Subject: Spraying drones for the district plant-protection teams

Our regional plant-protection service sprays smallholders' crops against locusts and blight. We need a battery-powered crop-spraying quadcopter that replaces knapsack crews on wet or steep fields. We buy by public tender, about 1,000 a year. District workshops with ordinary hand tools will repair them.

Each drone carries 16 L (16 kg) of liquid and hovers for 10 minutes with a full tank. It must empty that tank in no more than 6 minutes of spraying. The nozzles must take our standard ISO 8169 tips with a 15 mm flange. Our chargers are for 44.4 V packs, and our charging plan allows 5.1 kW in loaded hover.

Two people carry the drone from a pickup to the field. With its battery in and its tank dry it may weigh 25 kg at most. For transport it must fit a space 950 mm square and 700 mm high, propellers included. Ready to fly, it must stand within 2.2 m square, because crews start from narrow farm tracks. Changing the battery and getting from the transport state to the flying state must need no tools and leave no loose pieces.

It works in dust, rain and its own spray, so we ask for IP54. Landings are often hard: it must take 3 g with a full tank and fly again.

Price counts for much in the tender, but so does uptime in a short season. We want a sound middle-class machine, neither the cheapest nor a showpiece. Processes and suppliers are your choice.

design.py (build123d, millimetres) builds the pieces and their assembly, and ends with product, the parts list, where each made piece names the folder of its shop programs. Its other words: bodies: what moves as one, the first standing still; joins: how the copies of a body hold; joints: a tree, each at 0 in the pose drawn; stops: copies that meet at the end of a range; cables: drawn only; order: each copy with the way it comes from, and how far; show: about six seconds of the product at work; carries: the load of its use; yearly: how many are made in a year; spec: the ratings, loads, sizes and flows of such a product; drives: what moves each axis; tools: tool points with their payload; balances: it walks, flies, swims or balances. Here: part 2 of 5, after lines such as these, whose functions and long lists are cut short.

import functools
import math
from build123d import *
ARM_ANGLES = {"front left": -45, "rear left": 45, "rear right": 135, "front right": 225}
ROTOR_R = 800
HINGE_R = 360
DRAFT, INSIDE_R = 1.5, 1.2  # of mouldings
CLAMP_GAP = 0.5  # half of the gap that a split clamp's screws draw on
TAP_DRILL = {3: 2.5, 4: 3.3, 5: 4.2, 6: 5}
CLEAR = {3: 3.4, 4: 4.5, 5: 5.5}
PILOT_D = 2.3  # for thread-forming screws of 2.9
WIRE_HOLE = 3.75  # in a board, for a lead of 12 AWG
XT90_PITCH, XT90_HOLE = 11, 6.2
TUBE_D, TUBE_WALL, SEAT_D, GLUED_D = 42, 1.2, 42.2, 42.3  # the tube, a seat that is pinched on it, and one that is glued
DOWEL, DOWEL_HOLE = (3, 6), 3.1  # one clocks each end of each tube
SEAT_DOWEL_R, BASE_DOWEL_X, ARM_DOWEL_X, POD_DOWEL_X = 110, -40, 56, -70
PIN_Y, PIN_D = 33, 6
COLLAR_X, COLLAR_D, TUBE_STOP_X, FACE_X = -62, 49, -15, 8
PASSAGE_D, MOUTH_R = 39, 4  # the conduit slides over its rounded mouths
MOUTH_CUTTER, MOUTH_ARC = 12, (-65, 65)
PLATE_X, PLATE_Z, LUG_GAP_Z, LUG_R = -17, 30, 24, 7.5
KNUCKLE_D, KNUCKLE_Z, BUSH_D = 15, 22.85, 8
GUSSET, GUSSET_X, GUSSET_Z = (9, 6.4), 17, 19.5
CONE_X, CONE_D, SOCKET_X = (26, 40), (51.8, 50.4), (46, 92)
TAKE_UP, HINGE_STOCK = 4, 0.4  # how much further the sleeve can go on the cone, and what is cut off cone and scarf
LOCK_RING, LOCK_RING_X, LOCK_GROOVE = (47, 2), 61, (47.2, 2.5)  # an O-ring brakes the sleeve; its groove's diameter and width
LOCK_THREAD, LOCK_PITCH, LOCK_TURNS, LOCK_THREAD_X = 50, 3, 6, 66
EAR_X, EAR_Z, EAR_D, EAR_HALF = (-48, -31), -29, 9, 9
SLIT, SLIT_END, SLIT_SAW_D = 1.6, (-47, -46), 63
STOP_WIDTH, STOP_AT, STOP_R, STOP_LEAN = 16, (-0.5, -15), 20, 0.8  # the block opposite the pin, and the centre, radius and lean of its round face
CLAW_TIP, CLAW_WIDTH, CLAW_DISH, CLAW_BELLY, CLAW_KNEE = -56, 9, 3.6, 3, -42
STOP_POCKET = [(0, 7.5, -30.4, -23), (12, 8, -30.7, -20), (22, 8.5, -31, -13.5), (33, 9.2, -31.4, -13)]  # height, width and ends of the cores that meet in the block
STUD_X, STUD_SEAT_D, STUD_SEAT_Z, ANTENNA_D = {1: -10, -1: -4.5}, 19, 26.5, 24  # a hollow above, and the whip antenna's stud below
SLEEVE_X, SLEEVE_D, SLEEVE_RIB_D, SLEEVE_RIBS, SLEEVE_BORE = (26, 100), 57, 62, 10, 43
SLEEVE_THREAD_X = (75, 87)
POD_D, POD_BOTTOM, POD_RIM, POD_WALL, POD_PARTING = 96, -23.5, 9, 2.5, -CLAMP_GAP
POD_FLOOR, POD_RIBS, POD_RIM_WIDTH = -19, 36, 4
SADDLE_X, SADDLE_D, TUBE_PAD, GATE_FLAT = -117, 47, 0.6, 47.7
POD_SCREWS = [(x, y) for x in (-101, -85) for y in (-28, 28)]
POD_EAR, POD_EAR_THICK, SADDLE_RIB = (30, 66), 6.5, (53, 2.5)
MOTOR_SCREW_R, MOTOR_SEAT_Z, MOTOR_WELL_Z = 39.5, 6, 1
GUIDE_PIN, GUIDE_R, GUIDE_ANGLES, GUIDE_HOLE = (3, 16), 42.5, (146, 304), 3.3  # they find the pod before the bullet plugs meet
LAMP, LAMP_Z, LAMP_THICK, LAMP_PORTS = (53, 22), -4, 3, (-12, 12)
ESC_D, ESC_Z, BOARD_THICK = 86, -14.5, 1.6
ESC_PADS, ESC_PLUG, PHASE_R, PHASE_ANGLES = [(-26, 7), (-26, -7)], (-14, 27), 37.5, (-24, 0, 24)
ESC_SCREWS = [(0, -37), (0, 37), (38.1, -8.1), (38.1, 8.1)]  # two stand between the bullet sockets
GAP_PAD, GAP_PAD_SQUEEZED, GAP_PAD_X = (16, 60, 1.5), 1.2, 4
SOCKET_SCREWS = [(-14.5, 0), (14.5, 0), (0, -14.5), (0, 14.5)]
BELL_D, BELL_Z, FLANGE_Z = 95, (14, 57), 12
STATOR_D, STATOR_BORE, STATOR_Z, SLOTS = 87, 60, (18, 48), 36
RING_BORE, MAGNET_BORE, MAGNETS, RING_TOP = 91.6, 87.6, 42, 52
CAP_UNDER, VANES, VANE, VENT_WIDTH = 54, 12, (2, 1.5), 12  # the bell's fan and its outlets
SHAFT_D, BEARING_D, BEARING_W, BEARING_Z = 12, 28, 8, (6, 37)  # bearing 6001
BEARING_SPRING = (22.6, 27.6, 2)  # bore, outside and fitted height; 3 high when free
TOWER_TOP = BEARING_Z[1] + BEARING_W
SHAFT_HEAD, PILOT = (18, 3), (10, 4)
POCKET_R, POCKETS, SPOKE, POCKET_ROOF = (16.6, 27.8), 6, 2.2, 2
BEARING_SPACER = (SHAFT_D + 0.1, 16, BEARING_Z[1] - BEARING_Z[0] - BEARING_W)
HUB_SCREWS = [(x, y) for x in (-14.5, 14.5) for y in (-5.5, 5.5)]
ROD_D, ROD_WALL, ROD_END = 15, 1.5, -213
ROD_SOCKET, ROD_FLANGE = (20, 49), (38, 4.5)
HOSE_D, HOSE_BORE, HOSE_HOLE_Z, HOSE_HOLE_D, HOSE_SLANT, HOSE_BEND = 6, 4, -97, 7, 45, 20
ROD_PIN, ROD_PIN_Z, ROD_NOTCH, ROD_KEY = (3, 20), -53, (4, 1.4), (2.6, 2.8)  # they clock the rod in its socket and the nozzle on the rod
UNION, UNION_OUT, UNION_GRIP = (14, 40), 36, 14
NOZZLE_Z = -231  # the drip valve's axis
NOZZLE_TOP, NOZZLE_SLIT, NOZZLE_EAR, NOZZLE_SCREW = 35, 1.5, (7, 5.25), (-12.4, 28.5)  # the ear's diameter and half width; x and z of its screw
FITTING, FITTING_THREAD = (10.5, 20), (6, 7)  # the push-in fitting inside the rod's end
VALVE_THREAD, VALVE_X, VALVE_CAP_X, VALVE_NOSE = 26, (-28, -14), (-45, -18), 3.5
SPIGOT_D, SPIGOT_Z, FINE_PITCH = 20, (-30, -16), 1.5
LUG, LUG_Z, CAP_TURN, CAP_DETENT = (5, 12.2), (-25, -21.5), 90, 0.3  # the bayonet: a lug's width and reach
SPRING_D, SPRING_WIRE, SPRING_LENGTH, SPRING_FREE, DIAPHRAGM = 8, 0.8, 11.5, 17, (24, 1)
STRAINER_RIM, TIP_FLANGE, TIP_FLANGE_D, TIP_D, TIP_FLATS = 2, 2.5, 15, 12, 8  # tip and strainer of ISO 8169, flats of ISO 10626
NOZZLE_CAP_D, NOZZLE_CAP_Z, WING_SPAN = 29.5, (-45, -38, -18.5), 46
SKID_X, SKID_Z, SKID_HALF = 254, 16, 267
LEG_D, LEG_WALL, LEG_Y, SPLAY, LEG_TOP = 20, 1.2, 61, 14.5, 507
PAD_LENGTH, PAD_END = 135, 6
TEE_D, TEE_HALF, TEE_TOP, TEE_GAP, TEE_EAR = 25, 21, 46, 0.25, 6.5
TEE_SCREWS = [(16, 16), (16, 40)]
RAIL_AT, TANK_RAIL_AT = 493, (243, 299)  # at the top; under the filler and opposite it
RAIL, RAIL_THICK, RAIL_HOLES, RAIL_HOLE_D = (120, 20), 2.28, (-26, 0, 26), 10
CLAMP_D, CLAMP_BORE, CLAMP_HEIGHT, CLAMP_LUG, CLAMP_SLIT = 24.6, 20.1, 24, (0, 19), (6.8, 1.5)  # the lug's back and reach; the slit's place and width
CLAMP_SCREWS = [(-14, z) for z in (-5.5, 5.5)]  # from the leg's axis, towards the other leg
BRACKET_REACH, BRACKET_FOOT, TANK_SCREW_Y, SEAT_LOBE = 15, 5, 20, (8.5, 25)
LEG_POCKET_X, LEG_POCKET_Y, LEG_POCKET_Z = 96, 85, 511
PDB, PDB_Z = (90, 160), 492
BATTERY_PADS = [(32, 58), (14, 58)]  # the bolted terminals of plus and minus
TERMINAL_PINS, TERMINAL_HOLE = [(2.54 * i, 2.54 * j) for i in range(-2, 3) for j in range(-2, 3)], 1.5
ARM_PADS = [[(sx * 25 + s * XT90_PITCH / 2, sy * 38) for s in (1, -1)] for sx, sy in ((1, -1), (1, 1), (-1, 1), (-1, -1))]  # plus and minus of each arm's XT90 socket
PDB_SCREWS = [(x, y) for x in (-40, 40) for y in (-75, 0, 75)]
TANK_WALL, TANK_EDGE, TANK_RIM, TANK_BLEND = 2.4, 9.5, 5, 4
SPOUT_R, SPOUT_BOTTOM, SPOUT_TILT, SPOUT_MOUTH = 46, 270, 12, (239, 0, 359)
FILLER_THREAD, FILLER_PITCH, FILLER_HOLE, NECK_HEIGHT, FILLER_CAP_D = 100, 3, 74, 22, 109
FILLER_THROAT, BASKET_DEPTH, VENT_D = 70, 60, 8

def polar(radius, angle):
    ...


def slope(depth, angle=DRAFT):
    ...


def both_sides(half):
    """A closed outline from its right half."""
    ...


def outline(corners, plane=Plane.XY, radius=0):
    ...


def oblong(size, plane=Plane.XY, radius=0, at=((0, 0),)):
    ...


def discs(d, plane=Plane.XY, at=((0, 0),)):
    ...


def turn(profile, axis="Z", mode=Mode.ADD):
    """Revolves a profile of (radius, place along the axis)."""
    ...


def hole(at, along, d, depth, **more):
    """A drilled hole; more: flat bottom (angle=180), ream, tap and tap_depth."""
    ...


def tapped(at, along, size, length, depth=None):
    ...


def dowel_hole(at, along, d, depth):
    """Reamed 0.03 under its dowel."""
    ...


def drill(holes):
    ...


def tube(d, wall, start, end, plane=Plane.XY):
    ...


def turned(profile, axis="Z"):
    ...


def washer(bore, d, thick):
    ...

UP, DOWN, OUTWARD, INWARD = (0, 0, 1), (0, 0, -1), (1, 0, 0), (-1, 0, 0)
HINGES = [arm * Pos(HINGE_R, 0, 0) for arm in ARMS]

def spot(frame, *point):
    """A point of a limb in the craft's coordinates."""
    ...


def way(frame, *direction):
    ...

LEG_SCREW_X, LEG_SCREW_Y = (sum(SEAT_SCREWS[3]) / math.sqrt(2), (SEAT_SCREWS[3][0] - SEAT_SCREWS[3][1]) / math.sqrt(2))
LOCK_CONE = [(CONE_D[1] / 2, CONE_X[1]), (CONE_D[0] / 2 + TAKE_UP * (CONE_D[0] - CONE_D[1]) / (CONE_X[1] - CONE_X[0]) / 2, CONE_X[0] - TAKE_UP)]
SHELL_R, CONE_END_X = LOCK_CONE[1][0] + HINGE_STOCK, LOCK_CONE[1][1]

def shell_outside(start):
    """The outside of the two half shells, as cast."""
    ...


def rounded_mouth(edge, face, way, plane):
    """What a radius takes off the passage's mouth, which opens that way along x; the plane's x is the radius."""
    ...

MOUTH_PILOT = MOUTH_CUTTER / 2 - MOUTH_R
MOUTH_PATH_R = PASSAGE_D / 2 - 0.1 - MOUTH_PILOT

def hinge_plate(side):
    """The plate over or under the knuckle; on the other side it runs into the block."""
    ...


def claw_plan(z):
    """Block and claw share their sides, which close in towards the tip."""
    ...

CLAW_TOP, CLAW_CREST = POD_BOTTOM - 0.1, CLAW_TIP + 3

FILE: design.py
def claw():
    """The block stops the next arm's folded pod. That arm sags by a millimetre, so the pod's rim rides up over the claw's tip and drops behind it."""
    root, under = STOP_AT[1] - STOP_R + 3, -PLATE_Z - CLAW_BELLY
    with BuildPart() as part:
        extrude(discs(2 * STOP_R, Plane.XY.offset(-PLATE_Z), [(STOP_AT[0], STOP_AT[1] - slope(PLATE_Z + POD_PARTING, STOP_LEAN))]), 2 * PLATE_Z / math.cos(math.radians(STOP_LEAN)),
                dir=(0, slope(1, STOP_LEAN), 1))
        with BuildSketch(Plane.YZ):
            with BuildLine():
                ThreePointArc((root, CLAW_TOP - 1), ((root + CLAW_CREST) / 2, CLAW_TOP - CLAW_DISH), (CLAW_CREST, CLAW_TOP))
                Polyline((CLAW_CREST, CLAW_TOP), (CLAW_TIP + 1.6, CLAW_TOP - 0.1), (CLAW_TIP, CLAW_TOP - 1.2), (CLAW_TIP, CLAW_TOP - 2.2))
                SagittaArc((CLAW_TIP, CLAW_TOP - 2.2), (CLAW_KNEE, under), -1.4)
                Polyline((CLAW_KNEE, under), (root + 8, under), (root + 14, -PLATE_Z), (root + 14, CLAW_TOP - 1), (root, CLAW_TOP - 1))
            make_face()
        extrude(amount=-PLATE_X, both=True)
        extrude(claw_plan(0), 2 * PLATE_Z, both=True, mode=Mode.INTERSECT)
    return part.part


def stop_pocket(side):
    with BuildPart() as part:
        loft([oblong((width, inner - outer), Plane.XY.offset(side * z), 2, [(STOP_AT[0], (inner + outer) / 2)]) for z, width, outer, inner in STOP_POCKET], ruled=True)
    return part.part


def hinge_base_core():
    stop = TUBE_STOP_X - 0.4
    return turned([(0, COLLAR_X), (SEAT_D / 2 - 0.25, COLLAR_X), (SEAT_D / 2 - 0.8, stop), (PASSAGE_D / 2 + 0.3, stop), (PASSAGE_D / 2, FACE_X), (0, FACE_X)], "X")


@functools.cache
def hinge_base_casting():
    with BuildPart() as part:
        turn([(0, COLLAR_X), (COLLAR_D / 2, COLLAR_X), *shell_outside(FACE_X), (0, CONE_X[1])], "X")
        # the scarf leaves a half shell, the tongue
        extrude(outline([(FACE_X - slope(40, 1), 40), (FACE_X, HINGE_STOCK), (CONE_X[1], HINGE_STOCK), (CONE_X[1], 0), (CONE_X[1] - slope(30, 0.6), -30), (60, -30), (60, 40)]), 40, both=True,
                mode=Mode.SUBTRACT)
        add([hinge_plate(1), hinge_plate(-1), claw()])
        extrude(outline([(PLATE_X + 1, 0), (PLATE_X + 1.4, 14), (FACE_X - 1.4, 14), (FACE_X - 1, 0), (FACE_X - 1.4, -14), (PLATE_X + 1.4, -14)]), LUG_GAP_Z + 1, both=True)
        with BuildSketch():
            Polygon((PLATE_X + 0.5, 0), (PLATE_X + 6.5, 0), (PLATE_X + 5.6, PIN_Y + 2), (PLATE_X + 1.4, PIN_Y + 2), align=None)
        extrude(amount=LUG_GAP_Z + 1, both=True)
        extrude(oblong((EAR_D, 20), Plane.XZ, EAR_D / 2 - 0.1, [(x, EAR_Z - EAR_D / 2 + 10) for x in EAR_X]), EAR_HALF, both=True, taper=DRAFT)
        extrude(discs(STUD_SEAT_D + 5, Plane.XY.offset(PLATE_Z), [(STUD_X[1], 0)]), -12)
        add([hinge_base_core(), stop_pocket(1), stop_pocket(-1)], mode=Mode.SUBTRACT)
        turn([(0, FACE_X), (PASSAGE_D / 2, FACE_X), (PASSAGE_D / 2, CONE_X[1]), (0, CONE_X[1])], "X", Mode.SUBTRACT)
        for side in (-1, 1):
            face = Plane.XY.offset(side * PLATE_Z)
            recess = oblong((STUD_SEAT_D + 0.7 + STUD_X[-1] - STUD_X[1], STUD_SEAT_D + 0.6), face, STUD_SEAT_D / 2 + 0.2, [(sum(STUD_X.values()) / 2, 0)])
            extrude(recess if side > 0 else discs(STUD_SEAT_D + 0.6, face, [(STUD_X[-1], 0)]), side * (STUD_SEAT_Z - PLATE_Z), taper=4, mode=Mode.SUBTRACT)
            extrude(oblong((16, 8), face, 2, [(STUD_X[-1], 18)]), -side * 2.5, taper=8, mode=Mode.SUBTRACT)
    return part.part


# a folded arm's pod comes against the block of the next hinge
NEXT_STOP = (-STOP_AT[1] - HINGE_R, HINGE_R + STOP_AT[0] - PIN_Y)
POD_SWING = (ROTOR_R - HINGE_R, -PIN_Y)
ARM_FOLD = round(math.degrees(math.atan2(NEXT_STOP[1], NEXT_STOP[0]) - math.atan2(POD_SWING[1], POD_SWING[0])
                              - math.acos((math.hypot(*NEXT_STOP) ** 2 + math.hypot(*POD_SWING) ** 2 - (POD_D / 2 + STOP_R) ** 2) / (2 * math.hypot(*NEXT_STOP) * math.hypot(*POD_SWING)))), 2)
FOLDED_POD = HINGES[1].inverse() * HINGES[0] * Pos(0, PIN_Y) * Rot(0, 0, ARM_FOLD) * Pos(*POD_SWING)
CLAW_IN_POD = spot(FOLDED_POD.inverse(), STOP_AT[0], CLAW_CREST)
CLAW_ANGLE = round(math.degrees(math.atan2(CLAW_IN_POD[1], CLAW_IN_POD[0])), -1)
LUG_CUTTER, LUG_FLOOR_Y, LUG_CUT_X = 12.7, 25, (-6, 18)
HINGE_BASE_HOLES = [*(hole((0, PIN_Y, side * PLATE_Z), (0, 0, -side), PIN_D - 0.2, 9, ream=PIN_D) for side in (-1, 1)),
                    tapped((STUD_X[-1], 0, -STUD_SEAT_Z), UP, 6, 10),
                    *(tapped((x, EAR_HALF, EAR_Z), (0, -1, 0), 4, 2 * EAR_HALF + 2) for x in EAR_X),
                    *(hole((x, EAR_HALF, EAR_Z), (0, -1, 0), CLEAR[4], EAR_HALF, angle=180) for x in EAR_X),
                    dowel_hole((BASE_DOWEL_X, 0, COLLAR_D / 2), DOWN, DOWEL[0], 6)]


TUBE_SEAT = [(SEAT_D / 2 + 0.5, COLLAR_X), (SEAT_D / 2, COLLAR_X + 0.5), (SEAT_D / 2, TUBE_STOP_X)]


def scarf(start, end, side):
    """The half shells meet on milled faces through the arm's axis, so that their cones make one round."""
    extrude(oblong((end - start, 2 * PLATE_Z + 2), Plane.XZ, 0, [((start + end) / 2, 0)]), -side, mode=Mode.SUBTRACT)


def make_hinge_base():
    with BuildPart() as part:
        add(hinge_base_casting())
        turn([(0, COLLAR_X), *TUBE_SEAT, (0, TUBE_STOP_X)], "X", Mode.SUBTRACT)
        turn([*LOCK_CONE, (30, CONE_END_X), (30, CONE_X[1] + 1), (LOCK_CONE[0][0], CONE_X[1] + 1)], "X", Mode.SUBTRACT)
        scarf(FACE_X, CONE_X[1] + 1, 1)
        # the mouth is rounded on the pin's side by a cutter that goes from one end of an arc to the other
        first, last = (Rot(angle, 0, 0) for angle in MOUTH_ARC)
        mouth = rounded_mouth(MOUTH_PATH_R + MOUTH_PILOT, FACE_X, 1, Plane.YX)
        revolve(first * mouth, Axis.X, MOUTH_ARC[1] - MOUTH_ARC[0], mode=Mode.SUBTRACT)
        for end in (first, last):
            revolve(end * mouth, Axis(spot(end, 0, MOUTH_PATH_R, 0), OUTWARD), mode=Mode.SUBTRACT)
        with BuildSketch(Plane.XZ.offset(-LUG_FLOOR_Y)):
            for side in (-1, 1):
                z = side * (LUG_GAP_Z - LUG_CUTTER / 2)
                SlotCenterPoint((sum(LUG_CUT_X) / 2, z), (LUG_CUT_X[1], z), LUG_CUTTER)
        extrude(amount=-20, mode=Mode.SUBTRACT)
        with BuildSketch(Plane.XZ):
            SlotCenterPoint((SLIT_END[0] - 30, SLIT_END[1]), SLIT_END, SLIT_SAW_D)
        extrude(amount=SLIT / 2, both=True, mode=Mode.SUBTRACT)
        drill(HINGE_BASE_HOLES)
    return part.part


ARM_FACE_X, SCARF_END_X, SPIGOT_X = FACE_X + 0.5, CONE_X[1] + 0.3, CONE_X[1] + 3
SPIGOT_CAST_R = LOCK_THREAD / 2 + HINGE_STOCK


def hinge_arm_core():
    return turned([(0, SCARF_END_X), (PASSAGE_D / 2, SCARF_END_X), (PASSAGE_D / 2 + 0.2, SOCKET_X[0] + 0.4), (SEAT_D / 2 - 0.8, SOCKET_X[0] + 0.4),
                   (SEAT_D / 2 - 0.25, SOCKET_X[1] + 0.5), (0, SOCKET_X[1] + 0.5)], "X")


def knuckle_pin(side):
    with BuildPart() as part:
        extrude(discs(BUSH_D - 0.8, Plane.XY.offset(side * KNUCKLE_Z), [(0, PIN_Y)]), -side * KNUCKLE_Z, taper=1)
    return part.part


KNUCKLE_HEEL = PIN_Y - KNUCKLE_D / 2 + 0.3
ARM_FACE = [(ARM_FACE_X + 1.5, -HINGE_STOCK), (ARM_FACE_X, KNUCKLE_HEEL)]


def hinge_arm_passage():
    with BuildPart() as part:
        turn([(0, 0), (PASSAGE_D / 2, 0), (PASSAGE_D / 2, SCARF_END_X), (0, SCARF_END_X)], "X")
        revolve(rounded_mouth(PASSAGE_D / 2, ARM_FACE_X, -1, Plane.YX), Axis.X)
    return part.part


@functools.cache
def hinge_arm_casting():
    end = SOCKET_X[1] + 0.5
    with BuildPart() as part:
        turn([(0, FACE_X), *shell_outside(FACE_X), (SPIGOT_CAST_R, SPIGOT_X), (SPIGOT_CAST_R, end), (0, end)], "X")
        extrude(outline([(0, KNUCKLE_HEEL), (0, -30), (SCARF_END_X + slope(30), -30), (SCARF_END_X, -HINGE_STOCK), *ARM_FACE]), 30, both=True, mode=Mode.SUBTRACT)
        with BuildSketch():
            Polygon(*ARM_FACE, (0, KNUCKLE_HEEL), (4.5, PIN_Y + 5.6), (ARM_FACE_X + 7.3, KNUCKLE_HEEL + 2), (ARM_FACE_X + 8, -HINGE_STOCK), align=None)
            with Locations((0, PIN_Y)):
                Circle(KNUCKLE_D / 2)
        extrude(amount=KNUCKLE_Z, both=True)
        # a gusset behind each bush leads the rotor's lift into the shell
        with BuildPart():
            extrude(oblong(GUSSET, Plane.XZ, 0, [(GUSSET_X, s * GUSSET_Z) for s in (-1, 1)]), -KNUCKLE_HEEL - 2, taper=DRAFT)
            split(bisect_by=Plane((ARM_FACE_X + 7.3, KNUCKLE_HEEL + 1.5, 0), z_dir=(1, 1, 0)), keep=Keep.BOTTOM)
        add([hinge_arm_passage(), hinge_arm_core(), knuckle_pin(1), knuckle_pin(-1)], mode=Mode.SUBTRACT)
    return part.part


HINGE_ARM_HOLES = [hole((0, PIN_Y, KNUCKLE_Z), DOWN, BUSH_D - 0.2, 2 * KNUCKLE_Z + 3, ream=BUSH_D), dowel_hole((ARM_DOWEL_X, 0, -LOCK_THREAD / 2), UP, DOWEL[0], 6)]


LOCK_SPIGOT = [(LOCK_THREAD / 2 - 2, SOCKET_X[1]), (LOCK_THREAD / 2, SOCKET_X[1] - 2), (LOCK_THREAD / 2, CONE_X[1] + 1), *LOCK_CONE]
TUBE_SOCKET = [(GLUED_D / 2 + 0.5, SOCKET_X[1]), (GLUED_D / 2, SOCKET_X[1] - 0.5), (GLUED_D / 2, SOCKET_X[0])]


def make_hinge_arm():
    end = SOCKET_X[1]
    with BuildPart() as part:
        add(hinge_arm_casting())
        turn([(30, CONE_END_X), *LOCK_SPIGOT[::-1], *TUBE_SOCKET, (0, SOCKET_X[0]), (0, end + 1), (30, end + 1)], "X", Mode.SUBTRACT)
        add(tube(LOCK_GROOVE[0] + 6, 3, LOCK_RING_X - LOCK_GROOVE[1] / 2, LOCK_RING_X + LOCK_GROOVE[1] / 2, Plane.YZ), mode=Mode.SUBTRACT)
        scarf(0, SCARF_END_X, -1)
        drill(HINGE_ARM_HOLES)
    return part.part


def sleeve_section():
    with BuildSketch(Plane.YZ) as sketch:
        Circle(SLEEVE_RIB_D / 2)
        with PolarLocations(SLEEVE_D / 2 + 6, SLEEVE_RIBS):
            Circle(6, mode=Mode.SUBTRACT)
    return sketch.sketch


SLEEVE_LIP_X = SOCKET_X[1] + TAKE_UP
SLEEVE_OUTSIDE = [(SLEEVE_D / 2 - 1, SLEEVE_X[0]), (SLEEVE_RIB_D / 2 + 0.5, SLEEVE_X[0] + 6), (SLEEVE_RIB_D / 2 + 0.5, SLEEVE_X[1] - 9), (SLEEVE_D / 2 - 3, SLEEVE_X[1])]


def make_lock_sleeve():
    major = LOCK_THREAD / 2
    with BuildPart() as part:
        extrude(Pos(SLEEVE_X[0], 0, 0) * sleeve_section(), SLEEVE_X[1] - SLEEVE_X[0])
        turn([*SLEEVE_OUTSIDE, (SLEEVE_BORE / 2, SLEEVE_X[1]), (SLEEVE_BORE / 2, SLEEVE_LIP_X), (major + 0.3, SLEEVE_LIP_X), (major + 0.3, SLEEVE_THREAD_X[1]),
              (major, SLEEVE_THREAD_X[1]), (major, SLEEVE_THREAD_X[0]), (CONE_D[1] / 2, SLEEVE_THREAD_X[0]), (CONE_D[1] / 2, CONE_X[1]), (CONE_D[0] / 2, CONE_X[0])], "X", Mode.INTERSECT)
    return part.part


ANTENNA_Z = 40  # where a satellite antenna's body begins, above its stud


# ---- Motor pod

MOTOR_SCREWS = [polar(MOTOR_SCREW_R, 45 + 90 * k) for k in range(4)]
GUIDES = [polar(GUIDE_R, angle) for angle in GUIDE_ANGLES]
PAD_TOP, SOCKET_BOSS_TOP = ESC_Z - GAP_PAD_SQUEEZED, ESC_Z - 1.6


def pod_outside():
    r = POD_D / 2
    return [(0, POD_BOTTOM), (r - 1.4, POD_BOTTOM), (r - 0.4, POD_BOTTOM + 1), (r, POD_PARTING), (r - 0.3, POD_RIM), (0, POD_RIM)]


def saddle(side):
    """Half of the clamp on the arm's tube, with its ears."""
    ear_x = (POD_SCREWS[0][0] + POD_SCREWS[-1][0]) / 2
    with BuildPart() as part:
        turn([(0, SADDLE_X), (SADDLE_D / 2, SADDLE_X), (SADDLE_D / 2, -POD_D / 2 + 12), (0, -POD_D / 2 + 12)], "X")
        extrude(oblong(POD_EAR, Plane.XY.offset(side * CLAMP_GAP), 4, [(ear_x, 0)]), side * POD_EAR_THICK, taper=2)
        extrude(oblong((-ear_x - POD_D / 3, SADDLE_RIB[0]), Plane.XY.offset(side * CLAMP_GAP), 0, [(ear_x / 2 - POD_D / 6, 0)]), side * SADDLE_RIB[1], taper=3)
        turn([(0, SADDLE_X), (TUBE_D / 2, SADDLE_X), (TUBE_D / 2, 0), (0, 0)], "X", Mode.SUBTRACT)
        extrude(oblong((-2 * SADDLE_X, 100), Plane.XY.offset(side * CLAMP_GAP)), side * 30, taper=DRAFT, mode=Mode.INTERSECT)
    return part.part


def pod_room():
    r = POD_D / 2 - POD_WALL
    return turned([(0, POD_FLOOR), (r - 1.8, POD_FLOOR), (r - 0.9, POD_FLOOR + 1), (r - 0.1, POD_RIM), (0, POD_RIM)])


@functools.cache
def pod_casting():
    with BuildPart() as part:
        turn(pod_outside())
        add(saddle(-1))
        # the tube stops against a pad that leans the other way from the wall
        with BuildPart():
            turn([(0, POD_PARTING), (POD_D / 2, POD_PARTING), (POD_D / 2 + TUBE_PAD, POD_BOTTOM), (0, POD_BOTTOM)])
            extrude(discs(TUBE_D + 2, Plane.YZ.offset(-POD_D / 3)), -30, mode=Mode.INTERSECT)
        for side in (-1, 1):  # a flat for the die's gate
            split(bisect_by=Plane((0, GATE_FLAT, POD_PARTING), z_dir=(0, 1, side * slope(1, 0.7))), keep=Keep.BOTTOM)
        add(pod_room(), mode=Mode.SUBTRACT)
        # cooling ribs on the underside; three are left out where the claw's tip comes to lie
        with BuildSketch(Plane.XY.offset(POD_BOTTOM)):
            Circle(POD_D / 2 - POD_RIM_WIDTH)
            Circle(ROD_FLANGE[0] / 2 + 2, mode=Mode.SUBTRACT)
            with Locations(*(Rot(0, 0, CLAW_ANGLE + 360 * k / POD_RIBS) * Pos(POD_D / 3, 0) for k in range(2, POD_RIBS - 1))):
                Rectangle(POD_D / 3, 1.6, mode=Mode.SUBTRACT)
            for radius, screws in ((6.5, MOTOR_SCREWS), (3.5, ESC_SCREWS)):
                with Locations(*screws):
                    Circle(radius, mode=Mode.SUBTRACT)
        extrude(amount=2, taper=2, mode=Mode.SUBTRACT)
        # bosses for motor, controller and rod socket, and a pad that takes the controller's heat
        with BuildSketch(Plane.XY.offset(MOTOR_SEAT_Z)):
            with PolarLocations(MOTOR_SCREW_R, 4, 45):
                Circle(5.8)
                Rectangle(6.2, 11.6, align=(Align.MIN, Align.CENTER))
        extrude(amount=POD_FLOOR - MOTOR_SEAT_Z, taper=-1.2)
        with BuildSketch(Plane.XY.offset(MOTOR_SEAT_Z)):
            with Locations(*(Rot(0, 0, angle) * Pos(GUIDE_R, 0) for angle in GUIDE_ANGLES)):
                Circle(3.4)
                Rectangle(3.2, 6.8, align=(Align.MIN, Align.CENTER))
        extrude(amount=POD_FLOOR - MOTOR_SEAT_Z, taper=-1.2)
        extrude(discs(8.8, Plane.XY.offset(POD_BOTTOM), MOTOR_SCREWS), MOTOR_WELL_Z - POD_BOTTOM, taper=1.2, mode=Mode.SUBTRACT)
        extrude(discs(7, Plane.XY.offset(ESC_Z), ESC_SCREWS), POD_FLOOR - ESC_Z, taper=-3)
        extrude(oblong(GAP_PAD[:2], Plane.XY.offset(PAD_TOP), 2, [(GAP_PAD_X, 0)]), POD_FLOOR - PAD_TOP, taper=-5)
        extrude(discs(6.5, Plane.XY.offset(SOCKET_BOSS_TOP), SOCKET_SCREWS[:2]), POD_FLOOR - SOCKET_BOSS_TOP, taper=-5)
    return part.part


LEAD_WAY_D, LEAD_WAY_Z, GLAND_D = 16, -3.5, 17
GLAND_WAYS = [(3.5, 0, 4), (-3.5, 0, 4), (0, -6, 2.5)]  # y, z and diameter of plus, minus and signal
POD_HOLES = [*(tapped((x, y, POD_PARTING), DOWN, 4, POD_EAR_THICK + 2) for x, y in POD_SCREWS),
             *(hole((x, y, MOTOR_SEAT_Z), DOWN, CLEAR[4], 7) for x, y in MOTOR_SCREWS), *(hole((x, y, MOTOR_SEAT_Z), DOWN, GUIDE_HOLE, 11) for x, y in GUIDES),
             *(tapped((x, y, ESC_Z), DOWN, 3, 5.6, 6.6) for x, y in ESC_SCREWS),
             *(tapped((x, y, POD_BOTTOM), UP, 3, 4.5, 5.4) for x, y in SOCKET_SCREWS),
             hole((-POD_D / 2 - TUBE_PAD, 0, LEAD_WAY_Z), OUTWARD, LEAD_WAY_D, 6, angle=180),
             hole((POD_D / 2, 0, LAMP_Z), INWARD, 5, 5), dowel_hole((POD_DOWEL_X, 0, -SADDLE_D / 2), UP, DOWEL[0], 5),
             *(hole((*polar(POD_D / 2, a), LAMP_Z), (*polar(-1, a), 0), 10, 5, angle=180) for a in LAMP_PORTS)]


def make_pod_base():
    with BuildPart() as part:
        add(pod_casting())
        drill(POD_HOLES)
    return part.part

def make_pod_clamp():
    with BuildPart() as part:
        add(saddle(1))
        turn([(0, 0), (POD_D / 2 + 0.4, 0), (POD_D / 2 + 0.4 + slope(25), 25), (0, 25)], mode=Mode.SUBTRACT)
        extrude(discs(CLEAR[4], Plane.XY.offset(CLAMP_GAP), POD_SCREWS), POD_EAR_THICK, taper=-DRAFT, mode=Mode.SUBTRACT)
    return part.part


LENS_BACK_R = POD_D / 2 + 0.02


def make_lamp_lens():
    with BuildPart() as part:
        extrude(oblong(LAMP, Plane.YZ.offset(POD_D / 2 - 10), 10, [(0, LAMP_Z)]), 16, taper=3)
        Cylinder(POD_D / 2 + LAMP_THICK, 60, rotation=(0, 0, 180), mode=Mode.INTERSECT)
        fillet(part.faces().sort_by(SortBy.AREA)[-1].edges(), 1.5)
        Cylinder(LENS_BACK_R, 60, rotation=(0, 0, 180), mode=Mode.SUBTRACT)
        extrude(discs(4.9, Plane.YZ.offset(POD_D / 2 + 1), [(0, LAMP_Z)]), -3)
    return part.part


def make_motor_controller():
    """The bare board of the 80 A controller"""
    with BuildPart() as part:
        with BuildSketch():
            Circle(ESC_D / 2)
            with Locations(*(polar(MOTOR_SCREW_R + 1, 45 + 90 * k) for k in range(4))):
                Circle(8.5, mode=Mode.SUBTRACT)
            with Locations(*GUIDES):
                Circle(5.6, mode=Mode.SUBTRACT)
            with Locations(*ESC_SCREWS):
                Circle(1.6, mode=Mode.SUBTRACT)
            with Locations(*ESC_PADS, *PHASE_WAYS):
                Circle(WIRE_HOLE / 2, mode=Mode.SUBTRACT)
        extrude(amount=BOARD_THICK)
    return part.part


def make_distribution_board():
    """The bare board that shares out the battery's current"""
    with BuildPart() as part:
        extrude(oblong(PDB, radius=4), BOARD_THICK)
        for d, at in ((3.2, PDB_SCREWS), (XT90_HOLE, [pad for pads in ARM_PADS for pad in pads]), (TERMINAL_HOLE, [(x + u, y + v) for x, y in BATTERY_PADS for u, v in TERMINAL_PINS])):
            extrude(discs(d, at=at), BOARD_THICK, mode=Mode.SUBTRACT)
    return part.part


# ---- Motor

SPIGOT_R = POD_D / 2 - POD_WALL - 0.3
CARRIER_OUTSIDE = [(SPIGOT_R - 0.5, MOTOR_SEAT_Z), (SPIGOT_R, MOTOR_SEAT_Z + 0.5), (SPIGOT_R, POD_RIM + 0.1), (POD_D / 2 - 0.4, POD_RIM + 0.1), (POD_D / 2 - 0.4, FLANGE_Z),
                   (STATOR_BORE / 2 + 2, FLANGE_Z), (STATOR_BORE / 2 + 2, STATOR_Z[0]), (STATOR_BORE / 2 - 0.03, STATOR_Z[0]), (STATOR_BORE / 2 - 0.03, TOWER_TOP - 0.5), (STATOR_BORE / 2 - 0.53, TOWER_TOP)]
# the lower bearing is fixed, in M7, and takes the lift; the upper one's outer ring slides, in H7, on a wave spring
SHOULDER_R, HOUSING_R, SLIDING_R, SPRING_SEAT_Z = 11.5, BEARING_D / 2 - 0.005, BEARING_D / 2 + 0.005, BEARING_Z[1] - BEARING_SPRING[2]
CARRIER_INSIDE = [(SLIDING_R + 0.5, TOWER_TOP), (SLIDING_R, TOWER_TOP - 0.5), (SLIDING_R, SPRING_SEAT_Z), (SHOULDER_R, SPRING_SEAT_Z),
                  (SHOULDER_R, BEARING_Z[0] + BEARING_W), (HOUSING_R, BEARING_Z[0] + BEARING_W), (HOUSING_R, MOTOR_SEAT_Z + 0.5), (HOUSING_R + 0.5, MOTOR_SEAT_Z)]
PHASE_WAY_D, PHASE_PIN_D, PHASE_CUP_D, PHASE_CUP_Z = 7, 4, 5, 4
PHASE_WAYS = [polar(PHASE_R, angle) for angle in PHASE_ANGLES]
CARRIER_HOLES = [*(tapped((x, y, MOTOR_SEAT_Z), UP, 4, 7.6, 8.6) for x, y in MOTOR_SCREWS), *(hole((x, y, MOTOR_SEAT_Z), UP, PHASE_WAY_D, 8) for x, y in PHASE_WAYS),
                 *(dowel_hole((x, y, MOTOR_SEAT_Z), UP, GUIDE_PIN[0], 8) for x, y in GUIDES)]


def carrier_pockets():
    """They are cored from below and end blind, so that no spray reaches the controller."""
    with BuildPart() as part:
        with BuildSketch(Plane.XY.offset(MOTOR_SEAT_Z - 0.5)) as pockets:
            Circle(POCKET_R[1])
            Circle(POCKET_R[0], mode=Mode.SUBTRACT)
            with PolarLocations(sum(POCKET_R) / 2, POCKETS):
                Rectangle(POCKET_R[1], SPOKE, mode=Mode.SUBTRACT)
            fillet(pockets.vertices(), 2.5)
        extrude(amount=TOWER_TOP - POCKET_ROOF - MOTOR_SEAT_Z + 0.5, taper=2)
    return part.part


def make_stator_carrier():
    with BuildPart() as part:
        turn(CARRIER_OUTSIDE + CARRIER_INSIDE)
        add(carrier_pockets(), mode=Mode.SUBTRACT)
        drill(CARRIER_HOLES)
    return part.part


CAP_SPIGOT_R, CAP_SPIGOT_Z, CAP_BOSS_R, CAP_BOSS_Z, CAP_NOSE_R = RING_BORE / 2 - 0.03, STATOR_Z[1] + 0.5, 20.5, TOWER_TOP + 4.5, 8.4
HEAD_Z = BELL_Z[1] - SHAFT_HEAD[1]
ROTOR_CAP = [(SHAFT_D / 2, TOWER_TOP), (CAP_NOSE_R, TOWER_TOP), (CAP_NOSE_R + 1, CAP_BOSS_Z), (CAP_BOSS_R, CAP_BOSS_Z), (CAP_BOSS_R + 1, CAP_UNDER),
             (CAP_SPIGOT_R - 3.2, CAP_UNDER), (CAP_SPIGOT_R - 2.7, CAP_SPIGOT_Z), (CAP_SPIGOT_R - 0.5, CAP_SPIGOT_Z), (CAP_SPIGOT_R, CAP_SPIGOT_Z + 0.5), (CAP_SPIGOT_R, RING_TOP),
             (BELL_D / 2, RING_TOP), (BELL_D / 2, BELL_Z[1] - 0.8), (BELL_D / 2 - 0.8, BELL_Z[1]), (SHAFT_HEAD[0] / 2 + 0.2, BELL_Z[1]), (SHAFT_HEAD[0] / 2 + 0.2, HEAD_Z), (SHAFT_D / 2, HEAD_Z)]
ROTOR_CAP_HOLES = [tapped((x, y, BELL_Z[1]), DOWN, 4, 10.8, 11.8) for x, y in HUB_SCREWS]


def fanned_cap(profile):
    """Vanes under the cap draw air in under the bell and through the stator's slots, and throw it out between the lands of the rim."""
    under, reach = Plane.XY.offset(CAP_UNDER), (CAP_BOSS_R, CAP_SPIGOT_R - 2)
    with BuildPart() as part:
        turn(profile)
        with BuildSketch(under):
            with PolarLocations(BELL_D / 2 - 2, VANES):
                Rectangle(12, VENT_WIDTH)
        extrude(amount=-7, taper=-2, mode=Mode.SUBTRACT)
        with BuildSketch(under):
            with PolarLocations(sum(reach) / 2, VANES, 180 / VANES):
                Rectangle(reach[1] - reach[0], VANE[0])
        extrude(amount=-VANE[1], taper=5)
    return part.part


def make_rotor_cap():
    with BuildPart() as part:
        add(fanned_cap(ROTOR_CAP))
        drill(ROTOR_CAP_HOLES)
    return part.part


def make_rotor_ring():
    return tube(BELL_D, (BELL_D - RING_BORE) / 2, BELL_Z[0], RING_TOP)


JOURNAL_R, SHAFT_SEAT_R, PILOT_R = SHAFT_D / 2 + 0.003, SHAFT_D / 2 + 0.02, PILOT[0] / 2 - 0.02  # the journal is k5
SHAFT_END, PILOT_END = BEARING_Z[0] + 0.1, BELL_Z[1] + PILOT[1]
SHAFT_STEM = [(JOURNAL_R - 0.5, SHAFT_END), (JOURNAL_R, SHAFT_END + 0.5), (JOURNAL_R, TOWER_TOP), (SHAFT_SEAT_R, TOWER_TOP + 0.5), (SHAFT_SEAT_R, HEAD_Z), (SHAFT_HEAD[0] / 2, HEAD_Z), (SHAFT_HEAD[0] / 2, BELL_Z[1] - 0.1)]
SHAFT_PILOT = [(PILOT_R, BELL_Z[1] - 0.1), (PILOT_R, PILOT_END - 0.5), (PILOT_R - 0.5, PILOT_END)]
SHAFT_HOLE = tapped((0, 0, SHAFT_END), UP, 5, 11, 14)


def make_rotor_shaft():
    with BuildPart() as part:
        turn([(0, SHAFT_END), *SHAFT_STEM, *SHAFT_PILOT, (0, PILOT_END)])
        drill([SHAFT_HOLE])
    return part.part


def make_bearing_spacer():
    """The end screw clamps both inner rings through it, and not through the balls."""
    return washer(*BEARING_SPACER)


YOKE_R, SHOE_R, TOOTH_W, END_TURNS = STATOR_BORE / 2 + 3, STATOR_D / 2 - 1.5, 3.2, 3.5


def make_stator_core():
    with BuildPart() as part:
        with BuildSketch(Plane.XY.offset(STATOR_Z[0])):
            Circle(STATOR_D / 2)
            with PolarLocations(0, SLOTS, 180 / SLOTS):
                half = lambda r: r * math.pi / SLOTS - TOOTH_W / 2
                Polygon((YOKE_R, -half(YOKE_R)), (SHOE_R, -half(SHOE_R)), (STATOR_D / 2 + 1, -0.2), (STATOR_D / 2 + 1, 0.2), (SHOE_R, half(SHOE_R)), (YOKE_R, half(YOKE_R)), align=None, mode=Mode.SUBTRACT)
            Circle(STATOR_BORE / 2, mode=Mode.SUBTRACT)
        extrude(amount=STATOR_Z[1] - STATOR_Z[0])
    return part.part


def make_stator_winding():
    low, high = STATOR_Z[0] - END_TURNS, STATOR_Z[1] + END_TURNS
    with BuildPart() as part:
        turn([(YOKE_R + 0.3, low), (SHOE_R - 0.3, low), (SHOE_R - 0.3, high), (YOKE_R + 0.3, high)])
        with PolarLocations((YOKE_R + SHOE_R) / 2, SLOTS), Locations((0, 0, sum(STATOR_Z) / 2)):
            Box(10, TOOTH_W + 0.1, STATOR_Z[1] - STATOR_Z[0], mode=Mode.SUBTRACT)
        with PolarLocations(SHOE_R, SLOTS, 180 / SLOTS), Locations((0, 0, sum(STATOR_Z) / 2)):
            Box(15, 1, high - low, mode=Mode.SUBTRACT)
    return part.part


def make_magnet_ring():
    with BuildPart() as part:
        with BuildSketch(Plane.XY.offset(STATOR_Z[0])):
            Circle(RING_BORE / 2 - 0.03)
            Circle(MAGNET_BORE / 2, mode=Mode.SUBTRACT)
            with PolarLocations(MAGNET_BORE / 2, MAGNETS):
                Rectangle(3, 1, mode=Mode.SUBTRACT)
        extrude(amount=STATOR_Z[1] - STATOR_Z[0])
    return part.part


# ---- Drop rod and nozzle

def rod_socket_moulding():
    (d, length), (flange_d, flange) = ROD_SOCKET, ROD_FLANGE
    with BuildPart() as part:
        turn([(ROD_D / 2 + 0.5, 0), (flange_d / 2, 0), (flange_d / 2, -flange), (d / 2 + 1.2, -flange), (d / 2 + 0.4, -flange - 1), (d / 2 - 0.1, -length), (ROD_D / 2 + 0.04, -length)])
        extrude(discs(CLEAR[3], at=SOCKET_SCREWS), -flange, mode=Mode.SUBTRACT)
    return part.part


ROD_SOCKET_HOLES = [hole((0, ROD_SOCKET[0] / 2 + 0.2, ROD_PIN_Z - POD_BOTTOM), (0, -1, 0), ROD_PIN[0] - 0.1, ROD_SOCKET[0] + 2)]


def make_rod_socket():
    with BuildPart() as part:
        add(rod_socket_moulding())
        drill(ROD_SOCKET_HOLES)
    return part.part


HOSE_KNEE = Pos(0, 0, HOSE_HOLE_Z - (ROD_D - ROD_WALL) / 2) * Rot(0, -HOSE_SLANT, 0)
ROD_HOLES = [hole(spot(HOSE_KNEE, 0, 0, ROD_D), way(HOSE_KNEE, *DOWN), HOSE_HOLE_D, ROD_D - 3, angle=180), hole((0, ROD_D / 2, ROD_PIN_Z), (0, -1, 0), DOWEL_HOLE, ROD_D + 1),
             hole((ROD_D / 2, 0, ROD_END + ROD_NOTCH[1]), INWARD, ROD_NOTCH[0], 3, angle=180)]


def make_drop_rod():
    with BuildPart() as part:
        add(tube(ROD_D, ROD_WALL, ROD_END, POD_BOTTOM))
        drill(ROD_HOLES)
    return part.part


UNION_AT = HOSE_KNEE * Pos(0, 0, UNION_OUT + UNION[1] / 2)
COLLET = 3


def make_rod_hose():
    start = (0, 0, ROD_END + FITTING[1] - UNION_GRIP)
    with BuildPart() as part:
        with BuildLine() as path:
            FilletPolyline(start, spot(HOSE_KNEE, 0, 0, 0), spot(HOSE_KNEE, 0, 0, UNION_OUT + UNION_GRIP), radius=HOSE_BEND)
        with BuildSketch(Plane(start)):
            Circle(HOSE_D / 2)
            Circle(HOSE_BORE / 2, mode=Mode.SUBTRACT)
        sweep(path=path.line)
    return part.part


def make_union():
    r, end = UNION[0] / 2, UNION[1] / 2 - COLLET
    half = [(HOSE_BORE / 2, end + COLLET - UNION_GRIP), (HOSE_D / 2, end + COLLET - UNION_GRIP), (HOSE_D / 2, end), (r, end), (r, end - 9), (r - 2, end - 12)]
    return turned([*half, *((x, -z) for x, z in reversed(half))])


def make_union_collet():
    return turned([(HOSE_D / 2, 0), (5, 0), (5, 1), (UNION[0] / 2 + 0.3, 1), (UNION[0] / 2 + 0.3, COLLET), (HOSE_D / 2, COLLET)])


def make_nozzle_fitting():
    """It seals on the body with its gasket, and is turned by a hex key through its bore; its collet is free once the body is off the rod"""
    (d, height), (size, length) = FITTING, FITTING_THREAD
    with BuildPart() as part:
        turn([(1.5, -length), (size / 2, -length), (size / 2, 0), (d / 2, 0), (d / 2, height - 2.5), (4, height - 2.5), (4, height - 1), (d / 2, height - 1), (d / 2, height),
              (HOSE_D / 2, height), (HOSE_D / 2, height - UNION_GRIP), (1.5, height - UNION_GRIP)])
        hex_socket(3.2, height - UNION_GRIP, 4)
    return part.part


ROD_SEAT_Z, INLET_END_Z, FEED_Z = ROD_END - NOZZLE_Z, 4.2, 6.2
VALVE_FLOOR_X, VALVE_RELIEF_X = VALVE_X[1] - 2.5, VALVE_CAP_X[1] + 0.5


def nozzle_cores():
    """The passages: the inlet from above, the outlet below, and the ring and centre of the valve's seat"""
    with BuildPart() as inlet:
        turn([(0, NOZZLE_TOP), (ROD_D / 2 + 0.5, NOZZLE_TOP), (ROD_D / 2 + 0.17, NOZZLE_TOP - 0.5), (ROD_D / 2 + 0.02, ROD_SEAT_Z), (2.35, ROD_SEAT_Z), (2.1, INLET_END_Z), (0, INLET_END_Z)])
        extrude(oblong((3, ROD_KEY[0]), Plane.XY.offset(ROD_SEAT_Z), 0, [(ROD_D / 2, 0)]), ROD_KEY[1], taper=1, mode=Mode.SUBTRACT)
        # the collar's slit, which also drains the rod
        extrude(oblong((14, NOZZLE_SLIT), Plane.XY.offset(ROD_SEAT_Z), 0, [(-ROD_D / 2 - 5, 0)]), NOZZLE_TOP - ROD_SEAT_Z, taper=-0.6)
    outlet = turned([(0, SPIGOT_Z[0]), (5.9, SPIGOT_Z[0]), (5.7, SPIGOT_Z[1] - 2), (3.6, SPIGOT_Z[1] + 2), (3.2, 2), (0, 2)])
    with BuildPart() as valve:
        turn([(4, VALVE_X[0]), (9.8, VALVE_X[0]), (9.5, VALVE_FLOOR_X), (4.3, VALVE_FLOOR_X)], "X")
        extrude(discs(3.8, Plane.YZ.offset(VALVE_X[0])), -VALVE_X[0], taper=0.6)
        extrude(discs(2.8, Plane.YZ.offset(VALVE_FLOOR_X), [(0, FEED_Z)]), -VALVE_FLOOR_X, taper=0.6)
    return inlet.part, outlet, valve.part


def nozzle_moulding():
    spigot, valve = SPIGOT_D / 2, VALVE_THREAD / 2
    with BuildPart() as part:
        turn([(0, NOZZLE_TOP), (10, NOZZLE_TOP), (10, ROD_SEAT_Z + 1), (12.5, ROD_SEAT_Z), (12.5, ROD_SEAT_Z - 1.5), (7, ROD_SEAT_Z - 5), (7, SPIGOT_Z[1] + 4),
              (spigot, SPIGOT_Z[1]), (spigot, SPIGOT_Z[0] + 1), (spigot - 1, SPIGOT_Z[0]), (0, SPIGOT_Z[0])])
        with BuildSketch(Plane.XY.offset(LUG_Z[0])):
            Circle(LUG[1])
            Rectangle(2 * LUG[1] + 1, LUG[0], mode=Mode.INTERSECT)
        extrude(amount=LUG_Z[1] - LUG_Z[0])
        with BuildSketch(Plane.YZ):
            SlotCenterPoint((0, FEED_Z / 2), (0, FEED_Z), 8.6)
        extrude(amount=VALVE_X[1] - 1)
        turn([(0, VALVE_X[0]), (valve - 1, VALVE_X[0]), (valve - 1, VALVE_X[0] + VALVE_NOSE), (valve, VALVE_X[0] + VALVE_NOSE + 1), (valve, VALVE_RELIEF_X),
              (valve - 1, VALVE_RELIEF_X), (valve - 1, VALVE_X[1] - 0.5), (0, VALVE_X[1] + 2)], "X")
        # an ear for the screw that pinches the collar on the rod
        (d, half), (x, z) = NOZZLE_EAR, NOZZLE_SCREW
        extrude(oblong((d + 6, d), Plane.XZ, d / 2 - 0.1, [(x + 3, z)]), half, both=True, taper=DRAFT)
        extrude(discs(3.2, Plane.XZ, [NOZZLE_SCREW]), half, both=True, mode=Mode.SUBTRACT)
        add(nozzle_cores(), mode=Mode.SUBTRACT)
    return part.part


FITTING_HOLE = hole((0, 0, ROD_SEAT_Z), DOWN, TAP_DRILL[FITTING_THREAD[0]], FITTING_THREAD[1] + 3, angle=180, tap=FITTING_THREAD[0], tap_depth=FITTING_THREAD[1] + 1.5)


def make_nozzle_body():
    with BuildPart() as part:
        add(nozzle_moulding())
        drill([FITTING_HOLE])
    return part.part


TIP_SEAT_Z = SPIGOT_Z[0] - STRAINER_RIM - TIP_FLANGE
SQUEEZE = 0.2
VALVE_SHOULDER_X = VALVE_X[0] - DIAPHRAGM[1] + SQUEEZE
SPRING_X = VALVE_X[0] - DIAPHRAGM[1] - 2
VALVE_CAP_HOLE = hole((VALVE_CAP_X[1], 0, 0), INWARD, VALVE_THREAD - FINE_PITCH, VALVE_CAP_X[1] - VALVE_SHOULDER_X, angle=180, tap=VALVE_THREAD, pitch=FINE_PITCH, tap_depth=8.5)


def lug_way(start, end, z):
    """The room that both lugs sweep in the cap between two angles."""
    half, reach = LUG[0] / 2, LUG[1] + 0.3
    with BuildSketch(Plane.XY.offset(z)) as sketch:
        with PolarLocations(0, 2):
            Polygon((0, 0), polar(half, start - 90), Vector(polar(half, start - 90)) + polar(2 * reach, start), polar(3 * reach, (start + end) / 2),
                    Vector(polar(half, end + 90)) + polar(2 * reach, end), polar(half, end + 90), align=None)
        Circle(reach, mode=Mode.INTERSECT)
        Circle(SPIGOT_D / 2, mode=Mode.SUBTRACT)
    return sketch.sketch


def nozzle_cap_cores():
    """The bore with the lugs' entries, from above; and their tracks, from below, each with a detent that the strainer's rubber rim holds the lug behind"""
    (nose, skirt, top), floor, pocket = NOZZLE_CAP_Z, TIP_SEAT_Z + 1.5, TIP_FLANGE_D / 2 + 0.15
    mouth = SPIGOT_D / 2 + slope(top - floor, 3)  # the two cores shut on each other along the bore
    with BuildPart() as upper:
        turn([(0, top), (mouth, top), (SPIGOT_D / 2, floor), (pocket, floor), (pocket, TIP_SEAT_Z), (0, TIP_SEAT_Z)])
        extrude(lug_way(CAP_TURN - 3, CAP_TURN + 3, LUG_Z[1]), top - LUG_Z[1])
    with BuildPart() as lower:
        extrude(lug_way(-1, CAP_TURN + 3, LUG_Z[1]), skirt - LUG_Z[1], taper=-0.5)
        with PolarLocations((SPIGOT_D / 2 + LUG[1]) / 2, 2, 20), Locations((0, 0, LUG_Z[1] - CAP_DETENT + 1.5)):
            Cylinder(1.5, 5, rotation=(0, 90, 0), mode=Mode.SUBTRACT)
    return upper.part, lower.part


def nozzle_cap(fan):
    """A quarter-turn cap; its slot keys the tip's flats at an angle to the arm, so that the fan lies across the flight."""
    (nose, skirt, top), r = NOZZLE_CAP_Z, NOZZLE_CAP_D / 2
    with BuildPart() as part:
        turn([(0, top), (r - 0.8, top), (r - 0.3, top - 1), (r, skirt), (9.6, skirt), (9, nose), (0, nose)])
        with BuildSketch(Plane.XY.offset(skirt)):
            RectangleRounded(3.6, WING_SPAN, 0.9)
            Circle(r - 1, mode=Mode.SUBTRACT)
        extrude(amount=14, taper=1)
        add(nozzle_cap_cores(), mode=Mode.SUBTRACT)
        with BuildSketch(Plane.XY.offset(TIP_SEAT_Z)):
            Circle(TIP_D / 2 + 0.1)
            Rectangle(TIP_D + 1, TIP_FLATS + 0.15, rotation=fan, mode=Mode.INTERSECT)
        extrude(amount=nose - TIP_SEAT_Z, taper=-0.5, mode=Mode.SUBTRACT)
    return part.part


def make_nozzle_cap():
    return nozzle_cap(-ARM_ANGLES["front left"])


def make_nozzle_cap_cw():
    """Under the clockwise rotors the slot lies the other way."""
    return nozzle_cap(-ARM_ANGLES["rear left"])


def valve_cap_moulding():
    (knob, mouth), bore, floor = VALVE_CAP_X, (VALVE_THREAD - FINE_PITCH) / 2, SPRING_X - SPRING_LENGTH
    with BuildPart() as part:
        turn([(0, mouth), (15.8, mouth), (15.5, VALVE_SHOULDER_X - 2.5), (14, VALVE_SHOULDER_X - 4), (8, VALVE_SHOULDER_X - 4), (7.6, knob + 1), (6.6, knob), (0, knob)], "X")
        with BuildSketch(Plane.YZ.offset(mouth)):
            with PolarLocations(15.6, 8):
                RectangleRounded(3.2, 3.4, 0.6)
        extrude(amount=VALVE_SHOULDER_X - mouth - 1, taper=1)
        turn([(0, mouth), (bore - 0.05, mouth), (bore - 0.25, VALVE_SHOULDER_X), (9.8, VALVE_SHOULDER_X), (9, VALVE_SHOULDER_X - 1.5), (5.4, VALVE_SHOULDER_X - 1.5), (4.6, floor),
              (0.75, floor), (0.75, knob), (0, knob)], "X", Mode.SUBTRACT)  # with a vent
    return part.part


def make_valve_cap():
    with BuildPart() as part:
        add(valve_cap_moulding())
        drill([VALVE_CAP_HOLE])
    return part.part


def make_drip_diaphragm():
    """The spring holds it on the valve's seat until the pumps give 0.8 bar"""
    face, back = VALVE_X[0], VALVE_X[0] - DIAPHRAGM[1]
    return turned([(0, face), (DIAPHRAGM[0] / 2, face), (DIAPHRAGM[0] / 2, back), (4.6, back), (4.3, SPRING_X), (2.8, SPRING_X), (2.5, SPRING_X - 1.5), (0, SPRING_X - 1.5)], "X")


def make_drip_spring():
    return tube(SPRING_D, SPRING_WIRE, 0, SPRING_LENGTH)


def make_nozzle_strainer():
    """Its rubber neck is a push fit in the body, so that it stays there while the cap is off"""
    rim, face, r = SPIGOT_Z[0] - STRAINER_RIM, SPIGOT_Z[0] + 2 * SQUEEZE, TIP_FLANGE_D / 2
    with BuildPart() as part:
        turn([(4, rim), (r, rim), (r, face), (6, face), (6, face + 1.5), (5, face + 2.5), (5, SPIGOT_Z[1] - 3), (0, SPIGOT_Z[1] - 3), (0, SPIGOT_Z[1] - 4), (4, SPIGOT_Z[1] - 4)])
        with PolarLocations(4.5, 4), Locations((0, 0, SPIGOT_Z[0] + 6.3)):
            Box(3, 3.5, 6, mode=Mode.SUBTRACT)
    return part.part


def make_spray_tip():
    top, end = TIP_SEAT_Z + TIP_FLANGE, NOZZLE_CAP_Z[0] - 6
    with BuildPart() as part:
        turn([(2.5, top), (TIP_FLANGE_D / 2, top), (TIP_FLANGE_D / 2, TIP_SEAT_Z), (TIP_D / 2, TIP_SEAT_Z), (TIP_D / 2, end + 2), (4, end), (0.6, end), (0.6, end + 3), (2.5, end + 5)])
        extrude(oblong((TIP_D, 4), Plane.XY.offset(end), at=[(0, s * (TIP_FLATS / 2 + 2)) for s in (-1, 1)]), TIP_SEAT_Z - end, mode=Mode.SUBTRACT)
        extrude(outline([(-1, end), (1, end), (0.2, end + 2), (-0.2, end + 2)], Plane.YZ), 7, both=True, mode=Mode.SUBTRACT)
    return part.part


# ---- Landing gear; in a leg's coordinates z runs up the leg, y along the skid and x outward

SKID_TUBE_HALF = SKID_HALF - PAD_END


def make_leg():
    return tube(LEG_D, LEG_WALL, LEG_D / 2, LEG_TOP)


def make_skid():
    return tube(LEG_D, LEG_WALL, -SKID_TUBE_HALF, SKID_TUBE_HALF, Plane.XZ)


def make_skid_pad():
    grip = LEG_D / 2 - 0.2
    with BuildPart() as part:
        turn([(2, 0), (SKID_Z - 3, 0), (SKID_Z - 0.8, 1.2), (SKID_Z, 4), (SKID_Z, PAD_LENGTH - 1.5), (SKID_Z - 1.5, PAD_LENGTH), (grip, PAD_LENGTH), (grip, PAD_END), (2, PAD_END)])
    return part.part


def make_tee_half():
    """Two of these, face to face, grip leg and skid; each has the clear holes on one side and the pilot holes on the other."""
    face = Plane.YZ.offset(TEE_GAP)
    with BuildPart() as part:
        Cylinder(TEE_D / 2, 2 * TEE_HALF, rotation=(90, 0, 0))
        Cylinder(TEE_D / 2 - 0.1, TEE_TOP, rotation=(0, 0, 180), align=(Align.CENTER, Align.CENTER, Align.MIN))
        for y, z in TEE_SCREWS:
            with BuildSketch(face):
                with Locations((0, z)):
                    SlotCenterToCenter(2 * y, 7.4)
            extrude(amount=TEE_EAR, taper=DRAFT)
        Cylinder(LEG_D / 2, 2 * TEE_HALF, rotation=(90, 0, 0), mode=Mode.SUBTRACT)
        with Locations((0, 0, LEG_D / 2 - 3)):
            Cylinder(LEG_D / 2, TEE_TOP, rotation=(0, 0, 180), align=(Align.CENTER, Align.CENTER, Align.MIN), mode=Mode.SUBTRACT)
        extrude(oblong((2 * TEE_HALF, 2 * TEE_TOP), face), TEE_D, taper=DRAFT, mode=Mode.INTERSECT)
        extrude(discs(3.2, face, TEE_SCREWS), TEE_EAR, mode=Mode.SUBTRACT)
        extrude(discs(PILOT_D, face, [(-y, z) for y, z in TEE_SCREWS]), TEE_EAR, mode=Mode.SUBTRACT)
    return part.part


RAIL_SCREWS = [(s * (LEG_Y + y), z) for s in (-1, 1) for y, z in CLAMP_SCREWS]


def make_rail():
    """A pierced strap that ties two legs together; it lies on their collars, under the heads of the screws that pinch them."""
    with BuildPart() as part:
        with BuildSketch():
            RectangleRounded(*RAIL, 4)
            with Locations(*((x, 0) for x in RAIL_HOLES)):
                Circle(RAIL_HOLE_D / 2, mode=Mode.SUBTRACT)
            with Locations(*RAIL_SCREWS):
                Circle(CLEAR[3] / 2, mode=Mode.SUBTRACT)
        extrude(amount=RAIL_THICK)
    return part.part


def collar_section(back, hand=1):
    """A ring round the leg with a lug towards the other leg, and the corners of what it carries on its back."""
    inside, reach = CLAMP_LUG
    lug = [(CLAMP_D / 2, 0), (inside, 0), (inside, -reach), (CLAMP_D / 2, -reach)]
    with BuildSketch() as sketch:
        Circle(CLAMP_D / 2)
        for corners in (lug, back):
            Polygon(*((x, hand * y) for x, y in corners[::hand]), align=None)
        fillet([corner for corner in sketch.vertices() if abs(corner.Y) > 1], 1)
        Circle(CLAMP_BORE / 2, mode=Mode.SUBTRACT)
    return sketch.sketch


def pinch_holes(hand=1):
    jaw = CLAMP_D / 2 - CLAMP_SLIT[0]
    return [h for y, z in CLAMP_SCREWS for at in [(CLAMP_D / 2, hand * y, z)] for h in (tapped(at, INWARD, 3, CLAMP_D / 2 + 1.5), hole(at, INWARD, CLEAR[3], jaw, angle=180))]


def slit_lug(hand=1):
    (x, width), reach = CLAMP_SLIT, CLAMP_LUG[1]
    extrude(oblong((width, reach), at=[(x, -hand * (reach / 2 + 4))]), 2 * CLAMP_HEIGHT, both=True, mode=Mode.SUBTRACT)


SEAT_TOP = (LEG_POCKET_Z - SKID_Z) / math.cos(math.radians(SPLAY)) - RAIL_AT
LEVEL = Pos(0, 0, SEAT_TOP) * Rot(0, SPLAY, 0)  # the leg seat's top, which lies level under the hull
SEAT_SCREW_Y = LEG_SCREW_Y - LEG_Y
# two lobes take the screws from the deck
SEAT_BACK = [(-x, y) for y, x in both_sides([(SEAT_SCREW_Y - SEAT_LOBE[0] / 2, 14), (SEAT_SCREW_Y - SEAT_LOBE[0] / 2, SEAT_LOBE[1]), (SEAT_SCREW_Y + SEAT_LOBE[0] / 2, SEAT_LOBE[1]),
                                             (SEAT_SCREW_Y + SEAT_LOBE[0] / 2, 15), (9, 5)])]
BRACKET_BACK = [(-BRACKET_REACH, -3), (-8, -8), (-5, 9), (BRACKET_FOOT - BRACKET_REACH, 15), (BRACKET_FOOT - BRACKET_REACH, TANK_SCREW_Y + 5), (-BRACKET_REACH, TANK_SCREW_Y + 5)]
BRACKET_HOLES = [*pinch_holes(), hole((BRACKET_FOOT - BRACKET_REACH, TANK_SCREW_Y, 0), INWARD, CLEAR[4], BRACKET_FOOT + 1)]


def leg_seat_holes(hand):
    x = LEG_SCREW_X - SKID_X + slope(LEG_POCKET_Z - SKID_Z, SPLAY)
    return [*pinch_holes(hand), *(tapped(spot(LEVEL, x, s * SEAT_SCREW_Y, 0), way(LEVEL, *DOWN), 4, 10) for s in (-1, 1))]


def leg_seat_of(hand):
    with BuildPart() as part:
        extrude(Pos(0, 0, -CLAMP_HEIGHT / 2) * collar_section(SEAT_BACK, hand), 2 * CLAMP_HEIGHT)
        split(bisect_by=Plane(LEVEL), keep=Keep.BOTTOM)
        slit_lug(hand)
        drill(leg_seat_holes(hand))
    return part.part


def make_leg_seat():
    return leg_seat_of(1)


def make_leg_seat_mirrored():
    return leg_seat_of(-1)


def make_tank_bracket():
    """Turned over, it serves the other leg."""
    with BuildPart() as part:
        extrude(collar_section(BRACKET_BACK), CLAMP_HEIGHT / 2, both=True)
        slit_lug()
        drill(BRACKET_HOLES)
    return part.part


# ---- Filler and outlet
# The shop's moulds have no unscrewing cores, so the necks are welded on and their threads and the caps' are cut

NECK_THREAD_Z, NECK_WALL = 7, 5
FILLER_SEAL, FILLER_SEAL_SQUEEZED = 2, 1.6
CAP_ROOF, CAP_RELIEF, RELIEF_LAND, SEAL_GROOVE_R, BASKET_Z = NECK_HEIGHT + FILLER_SEAL_SQUEEZED, 5, 0.5, FILLER_THREAD / 2 + 1, 9
NECK_FOOT = (SPOUT_R - TANK_RIM - 0.5, 4)
CAP_TOP, CAP_CROWN_Z, SEAL_BORE = CAP_ROOF + 3.5, CAP_ROOF + RELIEF_LAND, FILLER_THREAD - 14
NECK_OUTSIDE = [(FILLER_THREAD / 2 - 1.2, NECK_HEIGHT), (FILLER_THREAD / 2, NECK_HEIGHT - 1.2), (FILLER_THREAD / 2, NECK_FOOT[1])]
NECK_INSIDE = [(FILLER_THREAD / 2 - NECK_WALL, NECK_HEIGHT), (FILLER_THREAD / 2 - NECK_WALL, BASKET_Z), (FILLER_THROAT / 2, BASKET_Z), (FILLER_THROAT / 2, -TANK_WALL)]


def neck_pilot(hole_d):
    """It centres a neck in the tank's hole for spin welding"""
    return [(hole_d / 2 - 0.1, 0), (hole_d / 2 - 0.1, -TANK_WALL)]


def make_filler_neck():
    return turned([*NECK_OUTSIDE, NECK_FOOT, (NECK_FOOT[0], 0), *neck_pilot(FILLER_HOLE), *NECK_INSIDE[::-1]])
